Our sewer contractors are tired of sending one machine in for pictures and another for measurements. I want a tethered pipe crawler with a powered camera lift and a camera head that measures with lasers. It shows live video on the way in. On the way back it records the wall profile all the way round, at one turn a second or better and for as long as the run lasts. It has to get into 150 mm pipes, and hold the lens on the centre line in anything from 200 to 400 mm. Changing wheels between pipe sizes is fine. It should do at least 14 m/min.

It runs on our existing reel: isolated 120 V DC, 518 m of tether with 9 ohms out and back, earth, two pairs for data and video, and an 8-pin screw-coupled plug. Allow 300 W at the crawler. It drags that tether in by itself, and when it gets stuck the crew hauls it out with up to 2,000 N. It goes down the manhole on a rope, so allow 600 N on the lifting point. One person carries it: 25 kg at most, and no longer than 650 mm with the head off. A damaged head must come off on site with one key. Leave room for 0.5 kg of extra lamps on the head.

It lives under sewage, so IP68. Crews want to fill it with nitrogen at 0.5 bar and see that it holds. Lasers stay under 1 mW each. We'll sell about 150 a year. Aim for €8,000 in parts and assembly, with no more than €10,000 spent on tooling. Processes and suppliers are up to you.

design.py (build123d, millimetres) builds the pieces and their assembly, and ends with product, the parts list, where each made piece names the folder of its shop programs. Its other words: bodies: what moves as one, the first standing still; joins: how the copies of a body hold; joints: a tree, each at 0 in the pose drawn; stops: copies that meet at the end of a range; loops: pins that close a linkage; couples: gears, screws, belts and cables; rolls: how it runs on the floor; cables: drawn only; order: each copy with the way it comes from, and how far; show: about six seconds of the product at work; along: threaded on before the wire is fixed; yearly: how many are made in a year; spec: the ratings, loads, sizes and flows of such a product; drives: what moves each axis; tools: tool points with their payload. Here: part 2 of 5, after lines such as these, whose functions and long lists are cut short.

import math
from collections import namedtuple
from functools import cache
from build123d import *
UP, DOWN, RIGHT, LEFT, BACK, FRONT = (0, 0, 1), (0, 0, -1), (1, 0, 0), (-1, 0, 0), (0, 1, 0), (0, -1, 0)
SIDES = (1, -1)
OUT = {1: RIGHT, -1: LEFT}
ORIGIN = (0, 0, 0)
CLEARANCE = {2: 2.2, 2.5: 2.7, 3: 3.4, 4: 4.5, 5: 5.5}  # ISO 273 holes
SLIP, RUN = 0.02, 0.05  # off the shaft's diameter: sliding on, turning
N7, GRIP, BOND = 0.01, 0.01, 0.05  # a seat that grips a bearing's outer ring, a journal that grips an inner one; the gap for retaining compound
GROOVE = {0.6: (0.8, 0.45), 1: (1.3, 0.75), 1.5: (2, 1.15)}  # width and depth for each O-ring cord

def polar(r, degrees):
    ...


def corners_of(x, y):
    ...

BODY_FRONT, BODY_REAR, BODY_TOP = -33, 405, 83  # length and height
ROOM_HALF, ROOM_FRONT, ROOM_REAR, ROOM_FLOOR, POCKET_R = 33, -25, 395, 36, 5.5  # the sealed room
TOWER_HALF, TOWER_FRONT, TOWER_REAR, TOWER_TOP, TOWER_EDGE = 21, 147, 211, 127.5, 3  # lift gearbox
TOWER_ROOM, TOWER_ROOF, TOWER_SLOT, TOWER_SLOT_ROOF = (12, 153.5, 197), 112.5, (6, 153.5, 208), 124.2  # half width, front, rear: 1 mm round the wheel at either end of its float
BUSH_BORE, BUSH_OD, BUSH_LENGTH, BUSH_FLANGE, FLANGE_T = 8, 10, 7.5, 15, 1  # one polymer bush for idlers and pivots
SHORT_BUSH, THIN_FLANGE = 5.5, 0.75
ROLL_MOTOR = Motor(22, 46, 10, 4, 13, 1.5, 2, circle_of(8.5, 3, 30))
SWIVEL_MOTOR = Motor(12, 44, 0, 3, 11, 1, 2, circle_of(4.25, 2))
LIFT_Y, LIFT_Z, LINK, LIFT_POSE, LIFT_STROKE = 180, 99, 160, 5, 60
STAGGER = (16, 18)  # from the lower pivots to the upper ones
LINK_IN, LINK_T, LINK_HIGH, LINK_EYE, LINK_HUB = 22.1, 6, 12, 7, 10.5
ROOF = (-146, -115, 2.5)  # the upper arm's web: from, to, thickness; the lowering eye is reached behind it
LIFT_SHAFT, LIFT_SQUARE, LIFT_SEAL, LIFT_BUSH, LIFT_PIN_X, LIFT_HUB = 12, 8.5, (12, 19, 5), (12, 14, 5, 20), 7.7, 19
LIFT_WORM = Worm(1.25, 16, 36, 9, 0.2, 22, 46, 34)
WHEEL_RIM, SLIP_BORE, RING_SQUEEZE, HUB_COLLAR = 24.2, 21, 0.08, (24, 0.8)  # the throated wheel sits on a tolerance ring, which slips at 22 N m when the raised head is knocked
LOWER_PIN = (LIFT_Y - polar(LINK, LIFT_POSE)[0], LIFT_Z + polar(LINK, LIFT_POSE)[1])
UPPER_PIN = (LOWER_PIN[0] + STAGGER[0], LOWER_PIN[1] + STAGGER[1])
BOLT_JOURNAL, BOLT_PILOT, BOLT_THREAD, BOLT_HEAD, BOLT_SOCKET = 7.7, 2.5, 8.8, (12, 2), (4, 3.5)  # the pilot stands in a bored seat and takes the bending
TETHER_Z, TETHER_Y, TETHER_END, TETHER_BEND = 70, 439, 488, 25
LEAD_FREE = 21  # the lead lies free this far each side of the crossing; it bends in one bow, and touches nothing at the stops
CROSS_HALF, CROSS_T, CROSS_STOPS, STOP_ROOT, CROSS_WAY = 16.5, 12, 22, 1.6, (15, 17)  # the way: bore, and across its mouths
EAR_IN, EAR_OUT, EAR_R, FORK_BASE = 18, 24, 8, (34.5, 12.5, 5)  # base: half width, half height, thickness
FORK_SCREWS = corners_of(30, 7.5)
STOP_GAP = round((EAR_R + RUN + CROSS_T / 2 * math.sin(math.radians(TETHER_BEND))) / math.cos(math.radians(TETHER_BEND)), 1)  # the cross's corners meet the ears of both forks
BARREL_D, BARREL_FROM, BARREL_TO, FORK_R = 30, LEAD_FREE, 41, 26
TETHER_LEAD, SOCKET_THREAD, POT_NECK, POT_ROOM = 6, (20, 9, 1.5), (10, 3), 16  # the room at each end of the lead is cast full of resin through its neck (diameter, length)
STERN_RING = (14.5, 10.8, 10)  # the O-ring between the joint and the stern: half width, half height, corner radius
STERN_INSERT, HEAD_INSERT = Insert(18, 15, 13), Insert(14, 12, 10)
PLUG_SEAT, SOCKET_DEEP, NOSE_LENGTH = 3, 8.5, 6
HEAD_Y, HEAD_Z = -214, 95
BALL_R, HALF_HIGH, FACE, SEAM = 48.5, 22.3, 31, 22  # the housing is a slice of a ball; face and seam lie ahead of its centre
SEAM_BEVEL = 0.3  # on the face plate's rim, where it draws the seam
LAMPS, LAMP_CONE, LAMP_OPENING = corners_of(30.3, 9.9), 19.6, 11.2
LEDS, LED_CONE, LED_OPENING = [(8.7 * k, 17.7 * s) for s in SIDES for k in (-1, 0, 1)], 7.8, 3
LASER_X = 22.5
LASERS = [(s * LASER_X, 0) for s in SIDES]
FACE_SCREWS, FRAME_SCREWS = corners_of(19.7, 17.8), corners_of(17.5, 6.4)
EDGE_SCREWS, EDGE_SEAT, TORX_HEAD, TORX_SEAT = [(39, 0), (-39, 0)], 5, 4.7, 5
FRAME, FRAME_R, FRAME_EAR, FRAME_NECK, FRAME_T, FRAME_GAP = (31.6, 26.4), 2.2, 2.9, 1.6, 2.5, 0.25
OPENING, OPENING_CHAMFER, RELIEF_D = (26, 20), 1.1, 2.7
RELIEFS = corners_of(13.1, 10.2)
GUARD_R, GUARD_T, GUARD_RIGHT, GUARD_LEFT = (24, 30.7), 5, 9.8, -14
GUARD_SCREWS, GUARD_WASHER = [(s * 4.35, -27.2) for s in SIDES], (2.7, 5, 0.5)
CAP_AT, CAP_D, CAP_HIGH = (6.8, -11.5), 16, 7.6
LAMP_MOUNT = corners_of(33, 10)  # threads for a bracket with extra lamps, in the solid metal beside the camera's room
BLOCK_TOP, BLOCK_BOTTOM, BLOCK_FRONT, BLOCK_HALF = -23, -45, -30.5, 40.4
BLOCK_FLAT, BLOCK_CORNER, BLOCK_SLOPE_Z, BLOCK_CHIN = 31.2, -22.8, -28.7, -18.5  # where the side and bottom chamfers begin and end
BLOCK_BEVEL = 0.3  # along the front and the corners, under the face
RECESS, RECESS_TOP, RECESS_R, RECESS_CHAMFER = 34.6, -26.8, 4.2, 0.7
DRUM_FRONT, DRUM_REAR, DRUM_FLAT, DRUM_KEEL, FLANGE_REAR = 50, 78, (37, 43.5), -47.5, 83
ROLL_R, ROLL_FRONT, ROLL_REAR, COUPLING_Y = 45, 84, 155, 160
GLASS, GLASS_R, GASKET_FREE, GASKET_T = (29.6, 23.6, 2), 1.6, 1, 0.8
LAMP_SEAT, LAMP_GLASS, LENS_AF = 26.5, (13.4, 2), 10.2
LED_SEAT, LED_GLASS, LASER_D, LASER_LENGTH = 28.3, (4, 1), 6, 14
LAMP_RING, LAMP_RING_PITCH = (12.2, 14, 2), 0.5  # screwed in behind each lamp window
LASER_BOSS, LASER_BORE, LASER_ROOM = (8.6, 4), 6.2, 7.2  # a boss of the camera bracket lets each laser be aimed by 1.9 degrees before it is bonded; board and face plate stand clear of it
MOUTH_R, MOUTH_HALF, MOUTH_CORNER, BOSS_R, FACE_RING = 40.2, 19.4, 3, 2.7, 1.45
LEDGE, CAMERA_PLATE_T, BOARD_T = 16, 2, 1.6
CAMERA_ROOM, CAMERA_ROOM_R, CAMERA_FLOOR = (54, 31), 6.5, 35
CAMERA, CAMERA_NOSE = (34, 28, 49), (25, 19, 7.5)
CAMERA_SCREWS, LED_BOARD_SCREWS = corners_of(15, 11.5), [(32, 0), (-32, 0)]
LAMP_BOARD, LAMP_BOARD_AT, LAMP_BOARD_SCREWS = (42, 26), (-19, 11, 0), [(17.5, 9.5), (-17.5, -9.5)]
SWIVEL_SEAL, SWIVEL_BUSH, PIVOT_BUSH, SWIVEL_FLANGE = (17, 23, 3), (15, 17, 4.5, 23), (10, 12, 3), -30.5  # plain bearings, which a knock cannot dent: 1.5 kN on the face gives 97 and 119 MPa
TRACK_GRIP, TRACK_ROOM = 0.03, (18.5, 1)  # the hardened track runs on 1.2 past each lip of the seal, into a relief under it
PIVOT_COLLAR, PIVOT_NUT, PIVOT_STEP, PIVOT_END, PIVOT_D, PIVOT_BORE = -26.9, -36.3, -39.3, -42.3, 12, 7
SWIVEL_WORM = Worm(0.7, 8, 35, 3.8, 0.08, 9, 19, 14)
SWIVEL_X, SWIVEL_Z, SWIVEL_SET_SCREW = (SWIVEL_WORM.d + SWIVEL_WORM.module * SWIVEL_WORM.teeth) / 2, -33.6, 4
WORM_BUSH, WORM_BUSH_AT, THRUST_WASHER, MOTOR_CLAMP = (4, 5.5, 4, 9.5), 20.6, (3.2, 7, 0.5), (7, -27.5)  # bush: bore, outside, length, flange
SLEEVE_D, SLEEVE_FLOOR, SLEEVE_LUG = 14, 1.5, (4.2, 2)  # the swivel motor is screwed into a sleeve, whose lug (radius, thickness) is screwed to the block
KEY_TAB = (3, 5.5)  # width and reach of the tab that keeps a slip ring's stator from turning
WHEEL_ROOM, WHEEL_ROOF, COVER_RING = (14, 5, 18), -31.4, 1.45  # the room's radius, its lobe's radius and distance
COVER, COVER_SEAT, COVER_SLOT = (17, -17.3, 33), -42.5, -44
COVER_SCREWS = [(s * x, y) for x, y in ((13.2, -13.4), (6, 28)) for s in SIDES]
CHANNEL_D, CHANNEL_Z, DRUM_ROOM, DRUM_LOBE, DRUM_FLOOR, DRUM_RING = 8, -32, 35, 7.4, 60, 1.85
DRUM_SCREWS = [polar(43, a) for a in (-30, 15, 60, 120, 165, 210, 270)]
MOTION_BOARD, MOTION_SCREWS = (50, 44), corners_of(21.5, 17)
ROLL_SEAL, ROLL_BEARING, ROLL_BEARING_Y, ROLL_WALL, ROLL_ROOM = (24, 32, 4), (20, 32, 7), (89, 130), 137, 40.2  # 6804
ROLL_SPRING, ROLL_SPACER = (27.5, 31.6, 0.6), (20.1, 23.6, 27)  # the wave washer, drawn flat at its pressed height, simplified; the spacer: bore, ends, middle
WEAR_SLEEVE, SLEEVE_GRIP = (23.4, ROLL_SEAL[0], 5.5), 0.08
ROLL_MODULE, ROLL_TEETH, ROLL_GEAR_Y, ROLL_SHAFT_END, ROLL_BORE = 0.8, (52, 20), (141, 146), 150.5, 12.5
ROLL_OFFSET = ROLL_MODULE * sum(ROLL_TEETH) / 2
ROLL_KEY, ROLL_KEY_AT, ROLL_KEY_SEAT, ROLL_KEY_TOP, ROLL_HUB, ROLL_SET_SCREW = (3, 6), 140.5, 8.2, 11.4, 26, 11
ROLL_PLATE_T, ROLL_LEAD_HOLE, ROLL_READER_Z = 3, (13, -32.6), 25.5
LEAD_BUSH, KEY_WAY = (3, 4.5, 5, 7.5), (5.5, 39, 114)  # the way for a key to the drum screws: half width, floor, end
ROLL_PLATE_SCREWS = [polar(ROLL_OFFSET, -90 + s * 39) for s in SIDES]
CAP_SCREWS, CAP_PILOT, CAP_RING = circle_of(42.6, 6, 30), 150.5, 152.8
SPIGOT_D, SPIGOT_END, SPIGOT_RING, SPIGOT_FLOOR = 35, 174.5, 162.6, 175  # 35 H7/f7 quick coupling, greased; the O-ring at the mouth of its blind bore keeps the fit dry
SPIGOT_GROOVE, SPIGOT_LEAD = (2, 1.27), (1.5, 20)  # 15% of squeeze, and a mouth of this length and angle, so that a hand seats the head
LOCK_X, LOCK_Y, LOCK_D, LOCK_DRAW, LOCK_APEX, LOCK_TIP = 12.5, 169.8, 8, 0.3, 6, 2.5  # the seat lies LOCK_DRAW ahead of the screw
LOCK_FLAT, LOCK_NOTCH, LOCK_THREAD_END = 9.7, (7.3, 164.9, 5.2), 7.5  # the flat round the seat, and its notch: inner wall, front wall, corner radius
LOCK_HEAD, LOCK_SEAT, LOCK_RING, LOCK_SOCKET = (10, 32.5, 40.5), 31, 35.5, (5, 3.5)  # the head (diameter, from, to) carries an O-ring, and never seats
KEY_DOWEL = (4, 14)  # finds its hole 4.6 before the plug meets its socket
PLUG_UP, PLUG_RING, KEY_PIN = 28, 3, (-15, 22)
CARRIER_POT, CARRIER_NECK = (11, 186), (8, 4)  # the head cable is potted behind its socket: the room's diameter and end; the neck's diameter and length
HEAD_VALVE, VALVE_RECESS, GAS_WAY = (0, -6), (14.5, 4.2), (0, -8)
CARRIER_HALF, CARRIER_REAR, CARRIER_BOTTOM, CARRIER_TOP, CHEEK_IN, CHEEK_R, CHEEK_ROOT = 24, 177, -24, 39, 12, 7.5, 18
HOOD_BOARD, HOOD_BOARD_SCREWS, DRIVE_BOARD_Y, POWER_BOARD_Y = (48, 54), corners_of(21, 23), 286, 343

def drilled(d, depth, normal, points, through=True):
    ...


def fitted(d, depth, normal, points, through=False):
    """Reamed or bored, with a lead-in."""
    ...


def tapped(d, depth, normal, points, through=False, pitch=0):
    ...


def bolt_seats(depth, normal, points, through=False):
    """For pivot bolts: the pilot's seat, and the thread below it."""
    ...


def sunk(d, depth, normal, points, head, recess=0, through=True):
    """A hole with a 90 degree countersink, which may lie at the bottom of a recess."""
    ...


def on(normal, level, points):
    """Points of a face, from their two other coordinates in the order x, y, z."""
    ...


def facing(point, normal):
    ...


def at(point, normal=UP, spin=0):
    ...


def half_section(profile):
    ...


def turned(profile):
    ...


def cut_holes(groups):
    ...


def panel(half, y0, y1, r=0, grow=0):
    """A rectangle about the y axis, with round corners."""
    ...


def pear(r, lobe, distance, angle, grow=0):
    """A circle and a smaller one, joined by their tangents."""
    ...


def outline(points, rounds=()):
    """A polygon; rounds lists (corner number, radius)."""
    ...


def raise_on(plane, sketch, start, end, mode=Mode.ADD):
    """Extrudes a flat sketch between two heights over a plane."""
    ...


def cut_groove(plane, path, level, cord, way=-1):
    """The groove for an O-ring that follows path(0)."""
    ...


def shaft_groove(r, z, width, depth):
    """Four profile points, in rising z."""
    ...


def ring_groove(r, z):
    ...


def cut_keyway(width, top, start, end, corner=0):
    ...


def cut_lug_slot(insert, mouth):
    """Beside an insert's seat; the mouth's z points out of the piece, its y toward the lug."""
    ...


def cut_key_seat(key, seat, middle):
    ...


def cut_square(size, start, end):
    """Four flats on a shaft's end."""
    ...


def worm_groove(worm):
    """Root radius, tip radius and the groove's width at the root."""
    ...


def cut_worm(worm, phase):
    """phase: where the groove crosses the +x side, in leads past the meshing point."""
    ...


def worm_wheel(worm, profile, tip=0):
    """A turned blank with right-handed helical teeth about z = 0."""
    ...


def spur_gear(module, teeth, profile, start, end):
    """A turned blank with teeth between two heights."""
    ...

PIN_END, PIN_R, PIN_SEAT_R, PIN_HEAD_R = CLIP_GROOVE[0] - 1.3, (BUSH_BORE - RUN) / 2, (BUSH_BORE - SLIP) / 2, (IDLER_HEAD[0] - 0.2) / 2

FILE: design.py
HUB_HALF, WHEEL_HALF = TOWER_ROOM[0] - FLANGE_T - 0.1, LIFT_WORM.face / 2
LIFT_HUB_PROFILE = [(LIFT_SHAFT / 2, -HUB_HALF, 0.4), (LIFT_HUB / 2, -HUB_HALF, 0.6), (LIFT_HUB / 2, WHEEL_HALF), (HUB_COLLAR[0] / 2, WHEEL_HALF), (HUB_COLLAR[0] / 2, WHEEL_HALF + HUB_COLLAR[1]),
                    (LIFT_HUB / 2, WHEEL_HALF + HUB_COLLAR[1]), (LIFT_HUB / 2, HUB_HALF, 0.4), (LIFT_SHAFT / 2, HUB_HALF, 0.4)]
LIFT_HUB_HOLES = [drilled(4, LIFT_HUB, FRONT, [(0, -LIFT_HUB / 2, LIFT_PIN_X)])]


def make_lift_hub():
    with BuildPart() as hub:
        revolve(half_section(LIFT_HUB_PROFILE), Axis.Z)
        cut_holes(LIFT_HUB_HOLES)
    return hub.part


SHAFT_END, SHAFT_R = LINK_IN + LINK_T - 0.2, (LIFT_SHAFT - 0.03) / 2
LIFT_SHAFT_PROFILE = [(0, -SHAFT_END), (5.4, -SHAFT_END, 0.5), (5.4, -LINK_IN), (SHAFT_R, -LINK_IN, 0.3), (SHAFT_R, LINK_IN, 0.3), (5.4, LINK_IN), (5.4, SHAFT_END, 0.5), (0, SHAFT_END)]
LIFT_SHAFT_HOLES = [tapped(5, 10, UP, [(0, 0, SHAFT_END)]), tapped(5, 10, DOWN, [(0, 0, -SHAFT_END)]), drilled(4, LIFT_SHAFT, FRONT, [(0, -LIFT_SHAFT / 2, LIFT_PIN_X)])]


def make_lift_shaft():
    with BuildPart() as shaft:
        revolve(half_section(LIFT_SHAFT_PROFILE), Axis.Z)
        for s in SIDES:
            cut_square(LIFT_SQUARE, s * LINK_IN, s * SHAFT_END)
        cut_holes(LIFT_SHAFT_HOLES)
    return shaft.part


def link_outline(rear_eye):
    """From the rear pivot at the origin to the front eye on -x."""
    with BuildSketch() as sketch:
        with Locations((-LINK / 2, 0)):
            Rectangle(LINK, LINK_HIGH)
        Circle(rear_eye)
        with Locations((-LINK, 0)):
            Circle(LINK_EYE)
        fillet([v for v in sketch.vertices() if abs(abs(v.Y) - LINK_HIGH / 2) < 0.01], 8)
    return sketch.sketch


LINK_HOLES = [fitted(BUSH_OD, LINK_T, UP, [(-LINK, 0, LINK_T)], True)]


def make_lower_link():
    with BuildPart() as link:
        raise_on(Plane.XY, link_outline(LINK_HUB), 0, LINK_T)
        Box(LIFT_SQUARE, LIFT_SQUARE, 2 * LINK_T, mode=Mode.SUBTRACT)
        cut_holes(LINK_HOLES)
    return link.part


UPPER_ARM_HOLES = [fitted(BUSH_OD, LINK_T, way, on(UP, way[2] * (LINK_IN + LINK_T), [(0, 0), (-LINK, 0)]), True) for way in (UP, DOWN)]


def make_upper_arm():
    """A channel with forked ends, which roofs the head cable."""
    with BuildPart() as arm:
        for s in SIDES:
            raise_on(Plane.XY, link_outline(LINK_EYE), s * LINK_IN, s * (LINK_IN + LINK_T))
        with BuildSketch(Plane.XZ.offset(-LINK_HIGH / 2)):
            with Locations(((ROOF[0] + ROOF[1]) / 2, 0)):
                Rectangle(ROOF[1] - ROOF[0] + 2 * POCKET_R, 2 * LINK_IN)
            with Locations((ROOF[0] - LINK / 2, 0), (ROOF[1] + LINK / 2, 0)):
                RectangleRounded(LINK, 2 * LINK_IN, POCKET_R, mode=Mode.SUBTRACT)
        extrude(amount=ROOF[2])
        cut_holes(UPPER_ARM_HOLES)
    return arm.part


BOLT_TOP, BOLT_RELIEF = BOLT_JOURNAL + BOLT_HEAD[1], (2.3, BOLT_PILOT + 1.5)
PIVOT_BOLT_PROFILE = [(0, -BOLT_THREAD), (3, -BOLT_THREAD, 0.7), (3, -BOLT_RELIEF[1]), (BOLT_RELIEF[0], -BOLT_RELIEF[1]), (BOLT_RELIEF[0], -BOLT_PILOT), (PIN_SEAT_R, -BOLT_PILOT, 0.3),
                      (PIN_SEAT_R, 0), (PIN_R, 0), (PIN_R, BOLT_JOURNAL), (BOLT_HEAD[0] / 2, BOLT_JOURNAL), (BOLT_HEAD[0] / 2, BOLT_TOP, 0.6), (0, BOLT_TOP)]
PIVOT_BOLT_HOLES = [drilled(BOLT_SOCKET[0], BOLT_SOCKET[1] + 1, UP, [(0, 0, BOLT_TOP)], False)]


def make_pivot_bolt():
    with BuildPart() as bolt:
        revolve(half_section(PIVOT_BOLT_PROFILE), Axis.Z)
        cut_socket(BOLT_SOCKET[0], BOLT_TOP, BOLT_SOCKET[1])
        cut_holes(PIVOT_BOLT_HOLES)
    return bolt.part


CARRIER_PINS = [(y - HEAD_Y, z - HEAD_Z) for y, z in (LOWER_PIN, UPPER_PIN)]
CARRIER_SOCKET = (0, COUPLING_Y, PLUG_UP)
CARRIER_HOLES = [
    fitted(SPIGOT_D, SPIGOT_FLOOR - COUPLING_Y, FRONT, [(0, COUPLING_Y, 0)]),
    fitted(HEAD_INSERT.d, SOCKET_DEEP, FRONT, [CARRIER_SOCKET]),
    drilled(CARRIER_POT[0], CARRIER_POT[1] - CARRIER_NECK[1] - COUPLING_Y, FRONT, [CARRIER_SOCKET], False),
    drilled(CARRIER_NECK[0], CARRIER_POT[1] - COUPLING_Y, FRONT, [CARRIER_SOCKET]),
    drilled(KEY_DOWEL[0] + 0.1, KEY_DOWEL[1] - 2, FRONT, on(FRONT, COUPLING_Y, [KEY_PIN]), False),
    fitted(LOCK_HEAD[0], CARRIER_TOP - LOCK_SEAT, UP, [(LOCK_X, LOCK_Y, CARRIER_TOP)]),
    tapped(LOCK_D, LOCK_SEAT - LOCK_THREAD_END, UP, [(LOCK_X, LOCK_Y, LOCK_SEAT)]),
    *[holes for s in SIDES for holes in bolt_seats(TOWER_HALF - CHEEK_IN, OUT[s], on(RIGHT, s * TOWER_HALF, CARRIER_PINS), True)]]
MOUTH_FLARE = SPIGOT_LEAD[0] * math.tan(math.radians(SPIGOT_LEAD[1]))


def make_carrier():
    (y0, z0), (y1, z1) = CARRIER_PINS
    slant = math.degrees(math.atan2(STAGGER[1], STAGGER[0]))
    side = outline([(COUPLING_Y, CARRIER_BOTTOM), (CARRIER_REAR, CARRIER_BOTTOM), (CARRIER_REAR, CHEEK_ROOT), (y0 + CHEEK_R * math.tan(math.radians(slant / 2)), z0 - CHEEK_R),
                    (y1 + CHEEK_R / math.tan(math.radians(slant / 2)), z1 + CHEEK_R), (CARRIER_REAR, CARRIER_TOP), (COUPLING_Y, CARRIER_TOP)], [(2, POCKET_R), (3, CHEEK_R), (4, CHEEK_R)])
    with BuildPart() as carrier:
        raise_on(Plane.YZ, side, -TOWER_HALF, TOWER_HALF)
        raise_on(Plane.XY, panel(CARRIER_HALF, COUPLING_Y, CARRIER_REAR), CARRIER_BOTTOM, CARRIER_TOP)
        raise_on(Plane.XY, panel(CHEEK_IN, CARRIER_POT[1], CARRIER_REAR + LINK, 3.3), CARRIER_BOTTOM, z1 + CHEEK_R + 1, Mode.SUBTRACT)
        cut_lug_slot(HEAD_INSERT, facing(CARRIER_SOCKET, FRONT))
        cut_holes(CARRIER_HOLES)
        with Locations(at((0, COUPLING_Y, 0), BACK)):
            add(turned([(0, 0), (SPIGOT_D / 2 + MOUTH_FLARE, 0), (SPIGOT_D / 2, SPIGOT_LEAD[0]), (0, SPIGOT_LEAD[0])]), mode=Mode.SUBTRACT)
    return carrier.part


LOCK_POINT, LOCK_R, LOCK_RELIEF = LOCK_APEX + LOCK_DRAW, (LOCK_HEAD[0] - RUN) / 2, (3.1, LOCK_HEAD[1] - 2.5)
LOCK_CONE = LOCK_POINT + LOCK_D / 2
LOCK_SCREW_PROFILE = [(0, LOCK_POINT + LOCK_TIP / 2), (LOCK_TIP / 2, LOCK_POINT + LOCK_TIP / 2), (LOCK_D / 2, LOCK_CONE), (LOCK_D / 2, LOCK_RELIEF[1]), LOCK_RELIEF, (LOCK_RELIEF[0], LOCK_HEAD[1]),
                      (LOCK_R, LOCK_HEAD[1], 0.4), *shaft_groove(LOCK_R, LOCK_RING, *GROOVE[1]), (LOCK_R, LOCK_HEAD[2], 0.5), (0, LOCK_HEAD[2])]
LOCK_SCREW_HOLES = [drilled(LOCK_SOCKET[0], LOCK_SOCKET[1] + 1, UP, [(0, 0, LOCK_HEAD[2])], False)]

def make_lock_screw():
    """z is the height over the roll axis."""
    with BuildPart() as screw:
        revolve(half_section(LOCK_SCREW_PROFILE), Axis.Z)
        cut_socket(LOCK_SOCKET[0], LOCK_HEAD[2], LOCK_SOCKET[1])
        cut_holes(LOCK_SCREW_HOLES)
    return screw.part


# ================================================================ tether joint (about the crossing of its axes)
def ear(start):
    """A round-ended ear in a plane whose x runs along the cable."""
    with BuildSketch() as sketch:
        Circle(EAR_R)
        with Locations((start / 2, 0)):
            Rectangle(abs(start), 2 * EAR_R)
    return sketch.sketch


FORK_FACE = BODY_REAR - TETHER_Y
FORK_PLUG = (0, FORK_FACE, 0)
REAR_FORK_HOLES = [fitted(STERN_INSERT.d, PLUG_SEAT, FRONT, [FORK_PLUG]), drilled(STERN_INSERT.way, -LEAD_FREE - POT_NECK[1] - FORK_FACE, FRONT, [FORK_PLUG], False),
                   drilled(POT_NECK[0], -LEAD_FREE - FORK_FACE, FRONT, [FORK_PLUG]), drilled(CLEARANCE[4], FORK_BASE[2], FRONT, on(FRONT, FORK_FACE, FORK_SCREWS)),
                   *[fitted(BUSH_OD, EAR_OUT - EAR_IN, OUT[s], [(s * EAR_OUT, 0, 0)], True) for s in SIDES]]


def stern_seal_path(grow=0):
    half, high, corner = STERN_RING
    return panel(half, -high, high, corner, grow)


def make_rear_fork():
    """Carries the stern plug, so that four screws take the whole joint off with its lead."""
    with BuildPart() as fork:
        raise_on(facing(ORIGIN, BACK), panel(FORK_BASE[0], -FORK_BASE[1], FORK_BASE[1], 4), FORK_FACE, FORK_FACE + FORK_BASE[2])
        for s in SIDES:
            raise_on(Plane.YZ, ear(FORK_FACE), s * EAR_IN, s * EAR_OUT)
        raise_on(facing(ORIGIN, BACK), panel(EAR_OUT, -FORK_BASE[1], FORK_BASE[1]), FORK_FACE, -LEAD_FREE)
        cut_lug_slot(STERN_INSERT, Plane(FORK_PLUG, DOWN, FRONT))
        cut_groove(facing(FORK_PLUG, FRONT), stern_seal_path, 0, 1)
        cut_holes(REAR_FORK_HOLES)
    return fork.part


CROSS_HOLES = [*[sunk(CROSS_WAY[0], CROSS_T, way, [(0, way[1] * CROSS_T / 2, 0)], CROSS_WAY[1]) for way in (FRONT, BACK)],
               *[holes for way in (RIGHT, LEFT, UP, DOWN) for holes in bolt_seats(CROSS_HALF - CROSS_WAY[0] / 2 + 1.5, way, [tuple(CROSS_HALF * c for c in way)], True)]]


def make_tether_cross():
    with BuildPart() as cross:
        with BuildSketch(facing(ORIGIN, BACK)):
            RectangleRounded(2 * CROSS_STOPS, 2 * CROSS_STOPS, 3)
            with PolarLocations(0, 4):
                add(panel(STOP_GAP, CROSS_HALF, 2 * CROSS_STOPS, STOP_ROOT), mode=Mode.SUBTRACT)
        extrude(amount=CROSS_T / 2, both=True)
        cut_holes(CROSS_HOLES)
    return cross.part


TETHER_FORK_PROFILE = [(0, -EAR_R), (FORK_R, -EAR_R), (FORK_R, BARREL_FROM + 3.5), (BARREL_D / 2, BARREL_FROM + 15), (BARREL_D / 2, BARREL_TO, 1), (0, BARREL_TO)]
SOCKET_SEAT = tapped(SOCKET_THREAD[0], SOCKET_THREAD[1] + 2, BACK, [(0, BARREL_TO, 0)], pitch=SOCKET_THREAD[2])
TETHER_FORK_HOLES = [drilled(POT_NECK[0], BARREL_TO - BARREL_FROM, BACK, [(0, BARREL_TO, 0)]), drilled(POT_ROOM, BARREL_TO - BARREL_FROM - POT_NECK[1], BACK, [(0, BARREL_TO, 0)], False), SOCKET_SEAT,
                     *[fitted(BUSH_OD, EAR_OUT - EAR_IN, way, [(0, 0, way[2] * EAR_OUT)], True) for way in (UP, DOWN)]]


def make_tether_fork():
    with BuildPart() as fork:
        with Locations(at(ORIGIN, BACK)):
            add(turned(TETHER_FORK_PROFILE))
        raise_on(Plane.XY, panel(BARREL_D, -BARREL_D, BARREL_FROM), -BARREL_D, BARREL_D, Mode.SUBTRACT)
        for s in SIDES:
            raise_on(Plane(ORIGIN, BACK, UP), ear(BARREL_FROM), s * EAR_IN, s * EAR_OUT)
        cut_holes(TETHER_FORK_HOLES)
    return fork.part


# ================================================================ roll unit (turned pieces: z is the distance behind the swivel axis)
def behind(points):
    """Head points (x, z) as a piece sees them whose z points backward."""
    return [(-x, z) for x, z in points]


PILOT_R, SPIGOT_R = ROLL_ROOM - RUN / 2, (SPIGOT_D - RUN) / 2
COUPLING_CAP_PROFILE = [(0, ROLL_REAR), (37, ROLL_REAR), (37, CAP_PILOT, 0.3), (PILOT_R, CAP_PILOT, 0.5), *ring_groove(PILOT_R, CAP_RING), (PILOT_R, ROLL_REAR), (ROLL_R, ROLL_REAR), (ROLL_R, COUPLING_Y, 0.3),
                        (SPIGOT_R, COUPLING_Y), *shaft_groove(SPIGOT_R, SPIGOT_RING, *SPIGOT_GROOVE), (SPIGOT_R, SPIGOT_END, 1), (0, SPIGOT_END)]
VALVE_SEAT, CAP_PLUG = SPIGOT_END - VALVE_RECESS[1], (0, PLUG_UP, COUPLING_Y)
CONE_SEAT = sunk(2, LOCK_FLAT - LOCK_APEX + 0.3, BACK, [(-LOCK_X, LOCK_FLAT, LOCK_Y - LOCK_DRAW)], 2 * (LOCK_FLAT - LOCK_APEX), through=False)
COUPLING_CAP_HOLES = [drilled(CLEARANCE[2.5], COUPLING_Y - ROLL_REAR, DOWN, on(UP, ROLL_REAR, CAP_SCREWS)), drilled(HEAD_INSERT.way, COUPLING_Y - ROLL_REAR, UP, [CAP_PLUG]),
                      fitted(HEAD_INSERT.d, PLUG_SEAT, UP, [CAP_PLUG]), fitted(KEY_DOWEL[0], 4, UP, on(UP, COUPLING_Y, behind([KEY_PIN]))), fitted(8, 4.4, DOWN, [(0, 0, ROLL_REAR)]), drilled(2.5, 8, DOWN, on(UP, ROLL_REAR, [GAS_WAY])),
                      drilled(*VALVE_RECESS, UP, on(UP, SPIGOT_END, [HEAD_VALVE]), False), tapped(10, 8.5, UP, on(UP, VALVE_SEAT, [HEAD_VALVE]), pitch=1)]
TAB_DEEP, TAB_SLOT = 2.5, KEY_TAB[0] / 2 + 0.1


def make_coupling_cap():
    with BuildPart() as cap:
        revolve(half_section(COUPLING_CAP_PROFILE), Axis.Z)
        raise_on(Plane(ORIGIN, FRONT, UP), panel(TAB_SLOT, 0, KEY_TAB[1] + 3, TAB_SLOT - 0.05), ROLL_REAR, ROLL_REAR + TAB_DEEP + 0.5, Mode.SUBTRACT)
        cut_lug_slot(HEAD_INSERT, facing(CAP_PLUG, UP))
        wall, front, corner = LOCK_NOTCH
        raise_on(facing(ORIGIN, BACK), outline([(wall, front), (SPIGOT_D, front), (SPIGOT_D, SPIGOT_END + 1), (wall, SPIGOT_END + 1)], [(0, corner)]), LOCK_FLAT, SPIGOT_D, Mode.SUBTRACT)
        cut_holes(COUPLING_CAP_HOLES + [CONE_SEAT])
    return cap.part


# The nut clamps both inner rings, the spacer and the gear solid against the shaft's shoulder. The rear outer ring slides in its seat, and the wave washer alone preloads the balls.
SEAT_R, FLOAT_R, ROLL_POCKET = (ROLL_BEARING[1] - N7) / 2, ROLL_BEARING[1] / 2, ROLL_MOTOR.length + 4
ROLL_SPAN, SPRING_SEAT = (ROLL_BEARING_Y[0] + ROLL_BEARING[2], ROLL_BEARING_Y[1]), ROLL_BEARING_Y[1] - ROLL_SPRING[2]
ROLL_HOUSING_PROFILE = [(SEAT_R, ROLL_FRONT, 0.5), (ROLL_R, ROLL_FRONT, 0.5), (ROLL_R, ROLL_REAR, 0.3), (ROLL_ROOM, ROLL_REAR, 0.7), (ROLL_ROOM, ROLL_WALL), (FLOAT_R, ROLL_WALL, 0.3),
                        (FLOAT_R, SPRING_SEAT), (14, SPRING_SEAT), (14, ROLL_SPAN[0]), (SEAT_R, ROLL_SPAN[0])]
ROLL_HOUSING_HOLES = [drilled(8, ROLL_POCKET, UP, on(UP, ROLL_WALL, [ROLL_LEAD_HOLE]), False),
                      drilled(ROLL_MOTOR.d + 0.5, ROLL_POCKET, UP, on(UP, ROLL_WALL, [polar(ROLL_OFFSET, a) for a in (-90, -10, 50, 130, 190)]), False),  # the motor's, and four for lightness
                      tapped(3, 6, UP, on(UP, ROLL_WALL, ROLL_PLATE_SCREWS)), tapped(2, 4, UP, [(0, ROLL_READER_Z, ROLL_WALL)]), tapped(2.5, 6, UP, on(UP, ROLL_REAR, CAP_SCREWS))]


def make_roll_housing():
    with BuildPart() as housing:
        revolve(half_section(ROLL_HOUSING_PROFILE), Axis.Z)
        raise_on(facing(ORIGIN, BACK), panel(KEY_WAY[0], DRUM_FRONT, KEY_WAY[2], KEY_WAY[0] - 0.2), KEY_WAY[1], ROLL_R + 1, Mode.SUBTRACT)
        cut_holes(ROLL_HOUSING_HOLES)
    return housing.part


ROLL_THREAD, ROLL_RELIEF = ROLL_GEAR_Y[1] - 0.5, (1.5, 0.7)
JOURNAL_R, SLIDE_R = (ROLL_BEARING[0] + GRIP) / 2, (ROLL_BEARING[0] - SLIP) / 2  # only the front ring's own seat grips; all behind it slides on
ROLL_SHAFT_PROFILE = [(ROLL_BORE / 2, DRUM_REAR - 2, 0.5), (DRUM_ROOM - RUN / 2, DRUM_REAR - 2, 0.5), (DRUM_ROOM - RUN / 2, DRUM_REAR), (BALL_R, DRUM_REAR, 0.3), (BALL_R, FLANGE_REAR, 0.5),
                      (WEAR_SLEEVE[0] / 2, FLANGE_REAR), (WEAR_SLEEVE[0] / 2, ROLL_BEARING_Y[0], 0.3), (JOURNAL_R, ROLL_BEARING_Y[0]), (JOURNAL_R, ROLL_SPAN[0]), (SLIDE_R, ROLL_SPAN[0] + 0.5),
                      *shaft_groove(SLIDE_R, ROLL_THREAD - ROLL_RELIEF[0] / 2, *ROLL_RELIEF), (SLIDE_R, ROLL_SHAFT_END, 0.7), (ROLL_BORE / 2, ROLL_SHAFT_END, 0.3)]
ROLL_SHAFT_HOLES = [sunk(CLEARANCE[3], FLANGE_REAR - DRUM_REAR, UP, on(UP, FLANGE_REAR, DRUM_SCREWS), 6.8)]


def make_roll_shaft():
    with BuildPart() as shaft:
        revolve(half_section(ROLL_SHAFT_PROFILE), Axis.Z)
        for flat in ((DRUM_FLAT[1], BALL_R + 1), (-BALL_R - 1, DRUM_KEEL)):
            raise_on(Plane.XY, panel(BALL_R, *flat), DRUM_REAR, FLANGE_REAR, Mode.SUBTRACT)
        cut_key_seat(ROLL_KEY, ROLL_KEY_SEAT, ROLL_KEY_AT)
        cut_holes(ROLL_SHAFT_HOLES)
    return shaft.part


SPACER_BORE, SPACER_END, SPACER_BELLY = [d / 2 for d in ROLL_SPACER]
ROLL_SPACER_PROFILE = [(SPACER_BORE, ROLL_SPAN[0], 0.3), (SPACER_END, ROLL_SPAN[0]), (SPACER_END, ROLL_SPAN[0] + 2), (SPACER_BELLY, ROLL_SPAN[0] + 2, 0.5),
                       (SPACER_BELLY, ROLL_SPAN[1] - 2, 0.5), (SPACER_END, ROLL_SPAN[1] - 2), (SPACER_END, ROLL_SPAN[1]), (SPACER_BORE, ROLL_SPAN[1], 0.3)]


def make_roll_spacer():
    """Its ends touch only the inner rings; its middle centres it in the housing until the shaft comes."""
    return turned(ROLL_SPACER_PROFILE)


ROLL_TIPS = [ROLL_MODULE * (teeth / 2 + 1) for teeth in ROLL_TEETH]
ROLL_GEAR_PROFILE = [(ROLL_BEARING[0] / 2, ROLL_WALL, 0.3), (11.8, ROLL_WALL), (11.8, ROLL_WALL + 0.5), (ROLL_HUB / 2, ROLL_WALL + 0.5), (ROLL_HUB / 2, ROLL_GEAR_Y[0]), (ROLL_TIPS[0], ROLL_GEAR_Y[0]),
                     (ROLL_TIPS[0], ROLL_GEAR_Y[1]), (ROLL_BEARING[0] / 2, ROLL_GEAR_Y[1], 0.3)]


def make_roll_gear():
    with BuildPart() as gear:
        add(spur_gear(ROLL_MODULE, ROLL_TEETH[0], ROLL_GEAR_PROFILE, *ROLL_GEAR_Y))
        cut_keyway(ROLL_KEY[0], ROLL_KEY_TOP, ROLL_WALL, ROLL_GEAR_Y[1])
    return gear.part


PINION_TEETH, PINION_HUB = [y - ROLL_WALL for y in ROLL_GEAR_Y], 5
ROLL_PINION_PROFILE = [(ROLL_MOTOR.shaft / 2, PINION_TEETH[0], 0.3), (ROLL_TIPS[1], PINION_TEETH[0]), (ROLL_TIPS[1], PINION_TEETH[1]), (PINION_HUB, PINION_TEETH[1]),
                       (PINION_HUB, ROLL_MOTOR.reach, 0.3), (ROLL_MOTOR.shaft / 2, ROLL_MOTOR.reach)]
ROLL_PINION_HOLES = [tapped(2, 3.5, BACK, [(0, PINION_HUB, ROLL_SET_SCREW)], True)]


def make_roll_pinion():
    with BuildPart() as pinion:
        add(spur_gear(ROLL_MODULE, ROLL_TEETH[1], ROLL_PINION_PROFILE, *PINION_TEETH))
        cut_holes(ROLL_PINION_HOLES)
    return pinion.part


ROLL_MOTOR_SCREWS = [(u, v - ROLL_OFFSET) for u, v in ROLL_MOTOR.holes]
ROLL_PLATE_HOLES = [fitted(ROLL_MOTOR.boss, ROLL_PLATE_T, UP, [(0, -ROLL_OFFSET, ROLL_PLATE_T)], True), sunk(CLEARANCE[2], ROLL_PLATE_T, UP, on(UP, ROLL_PLATE_T, ROLL_MOTOR_SCREWS), 4.5),
                    drilled(CLEARANCE[3], ROLL_PLATE_T, UP, on(UP, ROLL_PLATE_T, ROLL_PLATE_SCREWS)), fitted(LEAD_BUSH[1], ROLL_PLATE_T, UP, on(UP, ROLL_PLATE_T, [ROLL_LEAD_HOLE]), True)]


def make_roll_motor_plate():
    with BuildPart() as plate:
        with BuildSketch():
            with BuildLine() as middle:
                CenterArc((0, 0), ROLL_OFFSET, -120, 60)
            SlotArc(middle.line.edge(), ROLL_MOTOR.d + 0.4)
        extrude(amount=ROLL_PLATE_T)
        cut_holes(ROLL_PLATE_HOLES)
    return plate.part


# ================================================================ lower block and swivel drive
BLOCK_PROFILE = [(0, BLOCK_FRONT), (BALL_R, BLOCK_FRONT), (BALL_R, DRUM_REAR, 0.3), (0, DRUM_REAR)]
WORM_ROOM = WORM_BUSH_AT + THIN_FLANGE
WORM_BUSH_SEAT = fitted(WORM_BUSH[1], 4.5, BACK, [(SWIVEL_X, SWIVEL_WORM.mesh - WORM_ROOM, SWIVEL_Z)])
BLOCK_HOLES = [
    fitted(*SWIVEL_SEAL[1:], UP, [(0, 0, BLOCK_TOP)]),
    drilled(*TRACK_ROOM, UP, [(0, 0, BLOCK_TOP - SWIVEL_SEAL[2])], False),
    drilled(SWIVEL_BUSH[3] + 0.5, SWIVEL_FLANGE - WHEEL_ROOF, DOWN, [(0, 0, WHEEL_ROOF)], False),  # the bush comes from below: its flange holds the camera against the gas and a pull
    fitted(SWIVEL_BUSH[1], BLOCK_TOP - SWIVEL_SEAL[2] - TRACK_ROOM[1] - SWIVEL_FLANGE, DOWN, [(0, 0, SWIVEL_FLANGE)], True),
    tapped(4, 8.1, BACK, on(BACK, DRUM_FLOOR, [MOTOR_CLAMP])),
    tapped(2.5, 4.3, DOWN, on(UP, COVER_SEAT, COVER_SCREWS)),
    fitted(SLEEVE_D, DRUM_FLOOR - SWIVEL_WORM.mesh + 0.3, BACK, [(SWIVEL_X, DRUM_FLOOR, SWIVEL_Z)]),
    drilled(10.2, WORM_ROOM, BACK, [(SWIVEL_X, SWIVEL_WORM.mesh, SWIVEL_Z)], False),
    drilled(CHANNEL_D, DRUM_FLOOR - WHEEL_ROOM[2], BACK, [(0, DRUM_FLOOR, CHANNEL_Z)], False),  # passes the slip ring's plug
    tapped(2.5, 5.2, BACK, on(BACK, DRUM_FLOOR, MOTION_SCREWS)),
    tapped(3, 6, BACK, on(BACK, DRUM_REAR, DRUM_SCREWS))]


def wheel_room(grow=0):
    return pear(*WHEEL_ROOM, 90, grow)


def cover_seal_path(grow=0):
    return wheel_room(COVER_RING + grow)


def drum_room(grow=0):
    """Seen from behind, with a lobe round the swivel motor."""
    return pear(DRUM_ROOM, DRUM_LOBE, math.hypot(SWIVEL_X, SWIVEL_Z), math.degrees(math.atan2(SWIVEL_Z, -SWIVEL_X)), grow)


def drum_seal_path(grow=0):
    return drum_room(DRUM_RING + grow)


def make_lower_block():
    """The arm under the camera and the drum behind it, which roll together."""
    side = outline([(BLOCK_FRONT, BLOCK_TOP), (BLOCK_FRONT, BLOCK_SLOPE_Z), (BLOCK_CHIN, BLOCK_BOTTOM), (DRUM_FRONT - 10, BLOCK_BOTTOM), (DRUM_REAR, DRUM_KEEL),
                    (DRUM_REAR, DRUM_FLAT[1]), (DRUM_FRONT, DRUM_FLAT[0]), (DRUM_FRONT, BLOCK_TOP)])
    half = [(BLOCK_FLAT, BLOCK_FRONT), (BLOCK_HALF, BLOCK_CORNER), (BLOCK_HALF, DRUM_FRONT), (BALL_R + 1, DRUM_FRONT), (BALL_R + 1, DRUM_REAR)]
    rear = facing(ORIGIN, BACK)
    with BuildPart() as block:
        with Locations(at(ORIGIN, BACK)):
            add(turned(BLOCK_PROFILE))
        raise_on(Plane.YZ, side, -BALL_R - 1, BALL_R + 1, Mode.INTERSECT)
        raise_on(Plane.XY, outline(half + [(-x, y) for x, y in half[::-1]]), -BALL_R - 1, BALL_R + 1, Mode.INTERSECT)
        chamfer([e for e in block.edges() if abs(e.center().Z - BLOCK_TOP) < 0.001 and e.center().Y < BLOCK_CORNER], BLOCK_BEVEL)
        raise_on(rear, panel(RECESS / 2, BLOCK_BOTTOM - 10, RECESS_TOP, RECESS_R), BLOCK_FRONT, BLOCK_CHIN, Mode.SUBTRACT)
        with BuildSketch(rear.offset(BLOCK_FRONT)):  # the chamfer round the recess
            add(panel(RECESS / 2, BLOCK_BOTTOM - 10, RECESS_TOP, RECESS_R, RECESS_CHAMFER))
        with BuildSketch(rear.offset(BLOCK_FRONT + RECESS_CHAMFER)):
            add(panel(RECESS / 2, BLOCK_BOTTOM - 10, RECESS_TOP, RECESS_R))
        loft(ruled=True, mode=Mode.SUBTRACT)
        raise_on(Plane.XY, panel(*COVER, 3.5), BLOCK_BOTTOM, COVER_SEAT, Mode.SUBTRACT)
        raise_on(Plane.XY, wheel_room(), COVER_SEAT, WHEEL_ROOF, Mode.SUBTRACT)
        cut_groove(Plane.XY, cover_seal_path, COVER_SEAT, 1, 1)
        raise_on(rear, drum_room(), DRUM_FLOOR, DRUM_REAR, Mode.SUBTRACT)
        raise_on(rear, panel(18, -22, 22, 6.5), DRUM_FLOOR - 3, DRUM_FLOOR, Mode.SUBTRACT)  # room under the motion board
        cut_groove(rear, drum_seal_path, DRUM_REAR, 1.5)
        cut_holes(BLOCK_HOLES + [WORM_BUSH_SEAT])
    return block.part


COVER_HOLES = [sunk(CLEARANCE[2.5], COVER_SEAT - BLOCK_BOTTOM, DOWN, on(UP, BLOCK_BOTTOM, COVER_SCREWS), TORX_SEAT),
               fitted(PIVOT_BUSH[1], PIVOT_STEP - COVER_SEAT, UP, [(0, 0, PIVOT_STEP)]), drilled(6.5, COVER_SEAT - COVER_SLOT, UP, [(0, 0, COVER_SEAT)], False)]
COVER_PILOT = COVER_SEAT + 1


def make_swivel_cover():
    with BuildPart() as cover:
        raise_on(Plane.XY, panel(*COVER, 3.5, -0.15), BLOCK_BOTTOM, COVER_SEAT)
        revolve(half_section([(0, COVER_SEAT), (WHEEL_ROOM[0] - RUN / 2, COVER_SEAT), (WHEEL_ROOM[0] - RUN / 2, COVER_PILOT), (9.5, COVER_PILOT), (9.5, PIVOT_STEP), (0, PIVOT_STEP)]), Axis.Z)
        raise_on(Plane.XY, panel(TAB_SLOT, 0, WHEEL_ROOM[2], TAB_SLOT - 0.05), COVER_SLOT, PIVOT_STEP, Mode.SUBTRACT)  # for the slip ring's tab and lead
        cut_holes(COVER_HOLES)
    return cover.part


SLEEVE_LENGTH, LUG_AT = DRUM_FLOOR - SWIVEL_WORM.mesh, (MOTOR_CLAMP[0] - SWIVEL_X, MOTOR_CLAMP[1] - SWIVEL_Z)
SLEEVE_END, SLEEVE_R, LUG_REACH = -SLEEVE_LENGTH - SLEEVE_LUG[1], (SLEEVE_D - SLIP) / 2, math.ceil(math.hypot(*LUG_AT) + SLEEVE_LUG[0])
MOTOR_SLEEVE_PROFILE = [(SWIVEL_MOTOR.d / 2, SLEEVE_END, 0.3), (LUG_REACH, SLEEVE_END), (LUG_REACH, -SLEEVE_LENGTH), (SLEEVE_R, -SLEEVE_LENGTH), (SLEEVE_R, 0, 0.3),
                        (CLEARANCE[3] / 2, 0), (CLEARANCE[3] / 2, -SLEEVE_FLOOR), (SWIVEL_MOTOR.d / 2, -SLEEVE_FLOOR)]
MOTOR_SLEEVE_HOLES = [sunk(CLEARANCE[2], SLEEVE_FLOOR, UP, on(UP, 0, SWIVEL_MOTOR.holes), 4.3), drilled(CLEARANCE[4], SLEEVE_LUG[1], DOWN, on(UP, SLEEVE_END, [LUG_AT]))]


def make_motor_sleeve():
    """Takes the swivel motor's torque and the worm's thrust into the lower block; z points toward the worm."""
    with BuildPart() as sleeve:
        revolve(half_section(MOTOR_SLEEVE_PROFILE), Axis.Z)
        raise_on(Plane.XY, pear(SLEEVE_D / 2 + 0.2, SLEEVE_LUG[0], math.hypot(*LUG_AT), math.degrees(math.atan2(LUG_AT[1], LUG_AT[0]))), SLEEVE_END, 0, Mode.INTERSECT)
        cut_holes(MOTOR_SLEEVE_HOLES)
    return sleeve.part


SWIVEL_ROOT, SWIVEL_TIP = worm_groove(SWIVEL_WORM)[:2]
SWIVEL_HEEL, SWIVEL_TOE, SWIVEL_JOURNAL = THRUST_WASHER[2] + 0.1, WORM_BUSH_AT - 0.1, (WORM_BUSH[0] - RUN) / 2
SWIVEL_WORM_PROFILE = [(0, 11.5), (1.5, 11.5), (1.5, SWIVEL_HEEL, 0.2), (SWIVEL_TIP, SWIVEL_HEEL, 0.3), (SWIVEL_TIP, 6), (SWIVEL_ROOT - 0.1, 6), (SWIVEL_ROOT - 0.1, SWIVEL_WORM.start), (SWIVEL_TIP, SWIVEL_WORM.start),
                       (SWIVEL_TIP, SWIVEL_WORM.end), (3, SWIVEL_WORM.end), (3, SWIVEL_TOE), (SWIVEL_JOURNAL, SWIVEL_TOE), (SWIVEL_JOURNAL, SWIVEL_TOE + WORM_BUSH[2], 0.3), (0, SWIVEL_TOE + WORM_BUSH[2])]
SWIVEL_WORM_HOLES = [tapped(2, SWIVEL_TIP - 1, BACK, [(0, SWIVEL_TIP, SWIVEL_SET_SCREW)], True)]
SWIVEL_WORM_PHASE = 0.5


def make_swivel_worm():
    with BuildPart() as worm:
        revolve(half_section(SWIVEL_WORM_PROFILE), Axis.Z)
        cut_worm(SWIVEL_WORM, SWIVEL_WORM_PHASE)
        cut_holes(SWIVEL_WORM_HOLES)
    return worm.part


PIVOT_SHOULDER = SWIVEL_FLANGE - FLANGE_T - 0.1
CLUTCH_FACE, CLUTCH_TIP = PIVOT_SHOULDER - SWIVEL_Z, SWIVEL_WORM.module * (SWIVEL_WORM.teeth / 2 + 1)
SWIVEL_WHEEL_PROFILE = [(PIVOT_D / 2 + SLIP / 2, -SWIVEL_WORM.face / 2, 0.3), (CLUTCH_TIP, -SWIVEL_WORM.face / 2), (CLUTCH_TIP, SWIVEL_WORM.face / 2), (10, SWIVEL_WORM.face / 2),
                        (10, CLUTCH_FACE), (PIVOT_D / 2 + SLIP / 2, CLUTCH_FACE, 0.3)]


def make_swivel_wheel():
    return worm_wheel(SWIVEL_WORM, SWIVEL_WHEEL_PROFILE)


# ================================================================ camera housing and face
def ball_at(height):
    return math.sqrt(BALL_R ** 2 - height ** 2)


PIVOT_BORE_END, UPPER_JOURNAL, LOWER_JOURNAL = -13, (SWIVEL_BUSH[0] - 0.03) / 2, (PIVOT_BUSH[0] - 0.03) / 2
TRACK_SEAT = (SWIVEL_BUSH[0] + TRACK_GRIP) / 2
CLUTCH_RELIEF = (PIVOT_NUT + 0.2, PIVOT_NUT + 1.1, 5.6)  # from, to, radius
CAMERA_HOUSING_PROFILE = [(PIVOT_BORE / 2, PIVOT_END, 0.3), (LOWER_JOURNAL, PIVOT_END, 0.3), (LOWER_JOURNAL, PIVOT_STEP), (PIVOT_D / 2, PIVOT_STEP, 0.45), (PIVOT_D / 2, CLUTCH_RELIEF[0]), (CLUTCH_RELIEF[2], CLUTCH_RELIEF[0]),
                          (CLUTCH_RELIEF[2], CLUTCH_RELIEF[1]), (PIVOT_D / 2, CLUTCH_RELIEF[1]), (PIVOT_D / 2, PIVOT_SHOULDER), (UPPER_JOURNAL, PIVOT_SHOULDER, 0.3), (UPPER_JOURNAL, PIVOT_COLLAR),
                          (TRACK_SEAT, PIVOT_COLLAR + 0.5), (TRACK_SEAT, -HALF_HIGH),
                          (ball_at(HALF_HIGH), -HALF_HIGH), (ball_at(HALF_HIGH), HALF_HIGH, 0, BALL_R), (0, HALF_HIGH), (0, PIVOT_BORE_END), (PIVOT_BORE / 2, PIVOT_BORE_END)]
CAMERA_HOUSING_HOLES = [tapped(2.5, 6, FRONT, on(FRONT, -SEAM, FACE_SCREWS + EDGE_SCREWS)), tapped(2, 5.2, FRONT, on(FRONT, -LEDGE, LED_BOARD_SCREWS)),
                        tapped(6, HALF_HIGH - CAMERA_ROOM[1] / 2, UP, on(UP, HALF_HIGH, [CAP_AT]), True), tapped(4, 8, UP, on(UP, HALF_HIGH, LAMP_MOUNT))]


def mouth(grow=0, bosses=True):
    """The housing's opening, with or without the bosses of the face screws."""
    with BuildSketch() as sketch:
        Circle(MOUTH_R + grow)
        Rectangle(2 * BALL_R, 2 * (MOUTH_HALF + grow), mode=Mode.INTERSECT)
        fillet([v for v in sketch.vertices() if abs(v.Y) > 1], MOUTH_CORNER + grow)
        if bosses:
            with Locations(*FACE_SCREWS, *EDGE_SCREWS):
                Circle(BOSS_R - grow, mode=Mode.SUBTRACT)
            on_boss = lambda v: any(abs(math.hypot(v.X - x, v.Y - y) - BOSS_R + grow) < 0.001 for x, y in FACE_SCREWS + EDGE_SCREWS)
            on_wall = lambda v: abs(abs(v.Y) - MOUTH_HALF - grow) < 0.001 or abs(math.hypot(v.X, v.Y) - MOUTH_R - grow) < 0.001
            fillet([v for v in sketch.vertices() if on_boss(v) and on_wall(v)], 1.7 + grow)
    return sketch.sketch

def face_seal_path(grow=0):
    return mouth(FACE_RING + grow, bosses=False)


def make_camera_housing():
    front = facing(ORIGIN, FRONT)
    with BuildPart() as housing:
        revolve(half_section(CAMERA_HOUSING_PROFILE), Axis.Z)
        split(bisect_by=front.offset(SEAM), keep=Keep.BOTTOM)
        raise_on(front, mouth(), LEDGE, SEAM, Mode.SUBTRACT)
        with BuildSketch(front.offset(SEAM)):
            RectangleRounded(*CAMERA_ROOM, CAMERA_ROOM_R)
        extrude(amount=-SEAM - CAMERA_FLOOR, mode=Mode.SUBTRACT)
        cut_groove(front, face_seal_path, SEAM, 1)
        cut_holes(CAMERA_HOUSING_HOLES)
    return housing.part


SEAL_TRACK_PROFILE = [(SWIVEL_BUSH[0] / 2, PIVOT_COLLAR), (SWIVEL_SEAL[0] / 2, PIVOT_COLLAR, 0.3), (SWIVEL_SEAL[0] / 2, -HALF_HIGH), (SWIVEL_BUSH[0] / 2, -HALF_HIGH, 0.4)]


def make_seal_track():
    """Pressed on the pivot with sealant. The swivel seal runs on it, and its lower end stands on the bush."""
    return turned(SEAL_TRACK_PROFILE)


def frame_outline(grow=0):
    """A rounded rectangle with four ears, hollowed round the lasers."""
    (w, h), ear_at, laser = (FRAME[0] / 2, FRAME[1] / 2), Vector(FRAME_SCREWS[0]), Vector(LASERS[0])
    neck = Vector(w + FRAME_NECK, ear_at.Y + math.sqrt((FRAME_EAR + FRAME_NECK) ** 2 - (w + FRAME_NECK - ear_at.X) ** 2))
    rim = lambda toward: ear_at + (toward - ear_at).normalized() * (FRAME_EAR + grow)
    hollow = (laser - ear_at).length - FRAME_EAR - grow
    with BuildSketch() as sketch:
        with BuildLine():
            Polyline((LASER_X - hollow, 0), (0, 0), (0, h + grow), (w - FRAME_R, h + grow))
            RadiusArc((w - FRAME_R, h + grow), (w + grow, h - FRAME_R), FRAME_R + grow)
            Line((w + grow, h - FRAME_R), (w + grow, neck.Y))
            RadiusArc((w + grow, neck.Y), rim(neck), grow - FRAME_NECK)
            ThreePointArc(rim(neck), rim(ear_at + RIGHT), rim(laser))
            RadiusArc(rim(laser), (LASER_X - hollow, 0), -hollow)
        make_face()
        mirror(about=Plane.XZ)
        mirror(about=Plane.YZ)
    return sketch.sketch


GLASS_SEAT = FACE - FRAME_T - GLASS[2] - GASKET_T
FACE_PLATE_PROFILE = [(0, SEAM), (ball_at(SEAM), SEAM), (ball_at(FACE), FACE, 0, BALL_R), (0, FACE)]
FACE_PLATE_HOLES = [
    sunk(LAMP_OPENING, FACE - LAMP_SEAT, UP, on(UP, FACE, LAMPS), LAMP_CONE),
    sunk(LED_OPENING, FACE - LED_SEAT, UP, on(UP, FACE, LEDS + LASERS), LED_CONE),
    sunk(CLEARANCE[2.5], FACE - SEAM, UP, on(UP, FACE, FACE_SCREWS), TORX_SEAT),
    sunk(CLEARANCE[2.5], FACE - SEAM, UP, on(UP, FACE, EDGE_SCREWS), TORX_SEAT, EDGE_SEAT),
    tapped(2.5, 4.3, UP, on(UP, FACE - FRAME_T, FRAME_SCREWS)),
    drilled(LAMP_GLASS[0] + 0.1, LAMP_SEAT - SEAM, DOWN, on(UP, SEAM, LAMPS), False),
    tapped(LAMP_RING[1], LAMP_SEAT - LAMP_GLASS[1] - SEAM + 0.8, DOWN, on(UP, SEAM, LAMPS), pitch=LAMP_RING_PITCH),
    drilled(LED_GLASS[0] + 0.1, LED_SEAT - SEAM, DOWN, on(UP, SEAM, LEDS + LASERS), False),
    sunk(LASER_ROOM, LED_SEAT - LED_GLASS[1] - SEAM, DOWN, on(UP, SEAM, LASERS), LASER_ROOM + 0.6, through=False),
    drilled(2.5 + 2 * GROOVE[0.6][0], GROOVE[0.6][1], DOWN, on(UP, SEAM, FACE_SCREWS + EDGE_SCREWS), False),  # these screws stand inside the face seal, so each has an O-ring
    tapped(2.5, 5.8, BACK, [(x, HALF_HIGH, -y) for x, y in GUARD_SCREWS])]


def make_face_plate():
    with BuildPart() as face:
        revolve(half_section(FACE_PLATE_PROFILE), Axis.Z)
        Box(2 * BALL_R, 2 * HALF_HIGH, 2 * BALL_R, mode=Mode.INTERSECT)
        chamfer(face.faces().sort_by(Axis.Z)[0].edges(), SEAM_BEVEL)
        raise_on(Plane.XY, frame_outline(FRAME_GAP), FACE - FRAME_T, FACE, Mode.SUBTRACT)
        raise_on(Plane.XY, panel(GLASS[0] / 2, -GLASS[1] / 2, GLASS[1] / 2, GLASS_R, 0.1), GLASS_SEAT, FACE, Mode.SUBTRACT)
        raise_on(Plane.XY, panel(OPENING[0] / 2, -OPENING[1] / 2, OPENING[1] / 2, GLASS_R), SEAM, FACE, Mode.SUBTRACT)
        cut_holes(FACE_PLATE_HOLES)
    return face.part


FRAME_HOLES = [sunk(CLEARANCE[2.5], FRAME_T, UP, on(UP, FRAME_T, FRAME_SCREWS), TORX_SEAT), drilled(RELIEF_D, FRAME_T, UP, on(UP, FRAME_T, RELIEFS))]


def make_window_frame():
    with BuildPart() as frame:
        raise_on(Plane.XY, frame_outline(), 0, FRAME_T)
        Box(*OPENING, 2 * FRAME_T, mode=Mode.SUBTRACT)
        chamfer(frame.faces().sort_by(Axis.Z)[-1].inner_wires()[0].edges(), OPENING_CHAMFER)
        cut_holes(FRAME_HOLES)
    return frame.part


GUARD_HOLES = [drilled(CLEARANCE[2.5], GUARD_T, UP, on(UP, GUARD_T, GUARD_SCREWS))]


def make_top_plate():
    """An arc about the swivel axis, which takes knocks on the face's upper edge."""
    left = Vector(-math.sqrt(GUARD_R[1] ** 2 - GUARD_LEFT ** 2), GUARD_LEFT)
    with BuildPart() as plate:
        with BuildSketch():
            Circle(GUARD_R[1])
            Circle(GUARD_R[0], mode=Mode.SUBTRACT)
            add(outline([(0, 0), (2 * left.X, 2 * left.Y), (2 * left.X, -BALL_R), (GUARD_RIGHT, -BALL_R), (GUARD_RIGHT, 0)]), mode=Mode.INTERSECT)
        extrude(amount=GUARD_T)
        cut_holes(GUARD_HOLES)
    return plate.part


CAP_DOME, CAP_SLOT, CAP_THREAD, CAP_RELIEF, CAP_WASHER = 8.2, (1.8, 1.5), 6.5, (2.25, 1.5), 1
CAP_COLLAR = (3.25, 0.2)  # radius, and where it begins: centres the M6 bonded seal, 6.7 inside, within 0.1
PURGE_CAP_PROFILE = [(0, -CAP_THREAD), (3, -CAP_THREAD, 0.7), (3, -CAP_RELIEF[1]), (CAP_RELIEF[0], -CAP_RELIEF[1]), (CAP_RELIEF[0], CAP_COLLAR[1]), (*CAP_COLLAR, 0.25), (CAP_COLLAR[0], CAP_WASHER), (CAP_D / 2, CAP_WASHER),
                       (CAP_D / 2, 1.8), (1.5, CAP_HIGH, 0, CAP_DOME), (0, CAP_HIGH)]


def make_purge_cap():
    with BuildPart() as cap:
        revolve(half_section(PURGE_CAP_PROFILE), Axis.Z)
        with Locations((0, 0, CAP_HIGH)):
            Box(CAP_SLOT[0], CAP_D, 2 * CAP_SLOT[1], mode=Mode.SUBTRACT)  # screwdriver slot
    return cap.part


CAMERA_PLATE_HOLES = [sunk(CLEARANCE[2], CAMERA_PLATE_T, UP, on(UP, CAMERA_PLATE_T, CAMERA_SCREWS), 4.5), drilled(CLEARANCE[2], CAMERA_PLATE_T, DOWN, on(UP, 0, LED_BOARD_SCREWS)),
                      sunk(LASER_BORE, CAMERA_PLATE_T + LASER_BOSS[1], DOWN, on(UP, -LASER_BOSS[1], LASERS), LASER_BORE + 0.6)]
PLUG_WAY, PLUG_WAY_Y = (7, 8), 8.7  # windows for the plugs on the back of the LED board
PLUG_WAYS = corners_of(LASER_X, PLUG_WAY_Y)


def nose_window():
    return panel(CAMERA_NOSE[0] / 2, -CAMERA_NOSE[1] / 2, CAMERA_NOSE[1] / 2, 2, 0.3)


def make_camera_bracket():
    """Carries the camera and both lasers, so that their aim outlasts any work on the face; and leads the lamps' heat into the housing."""
    with BuildPart() as bracket:
        with BuildSketch():
            add(mouth(-0.2))
            add(nose_window(), mode=Mode.SUBTRACT)
            with Locations(*PLUG_WAYS):
                RectangleRounded(*PLUG_WAY, 2, mode=Mode.SUBTRACT)
            with Locations((0, MOUTH_HALF), (0, -MOUTH_HALF)):
                RectangleRounded(24, 7, 1.7, mode=Mode.SUBTRACT)
        extrude(amount=CAMERA_PLATE_T)
        with BuildSketch():
            with Locations(*LASERS):
                Circle(LASER_BOSS[0] / 2)
        extrude(amount=-LASER_BOSS[1])
        cut_holes(CAMERA_PLATE_HOLES)
    return bracket.part


# ================================================================ circuit boards, bare
LED_PITCH = 2.54
LED_PINS = [(x + s * LED_PITCH / 2, y) for x, y in LEDS for s in SIDES]


def board(size, screws, hole):
    with BuildPart() as pcb:
        with BuildSketch():
            RectangleRounded(*size, 3)
            with Locations(*screws):
                Circle(hole / 2, mode=Mode.SUBTRACT)
        extrude(amount=BOARD_T)
    return pcb.part


def make_led_board():
    with BuildPart() as pcb:
        with BuildSketch():
            add(mouth(-0.2))
            add(nose_window(), mode=Mode.SUBTRACT)
            with Locations(*LED_BOARD_SCREWS):
                Circle(CLEARANCE[2] / 2, mode=Mode.SUBTRACT)
            with Locations(*LASERS):
                RectangleRounded(LASER_ROOM, LASER_ROOM, LASER_D / 2, mode=Mode.SUBTRACT)
            with Locations(*LED_PINS):
                Circle(0.45, mode=Mode.SUBTRACT)
        extrude(amount=BOARD_T)
    return pcb.part


def make_lamp_board():
    return board(LAMP_BOARD, LAMP_BOARD_SCREWS, 2.2)


def make_motion_board():
    return board(MOTION_BOARD, MOTION_SCREWS, 2.7)


def make_power_board():
    return board(HOOD_BOARD, HOOD_BOARD_SCREWS, 2.7)


def make_drive_board():
    return board(HOOD_BOARD, HOOD_BOARD_SCREWS, 2.7)
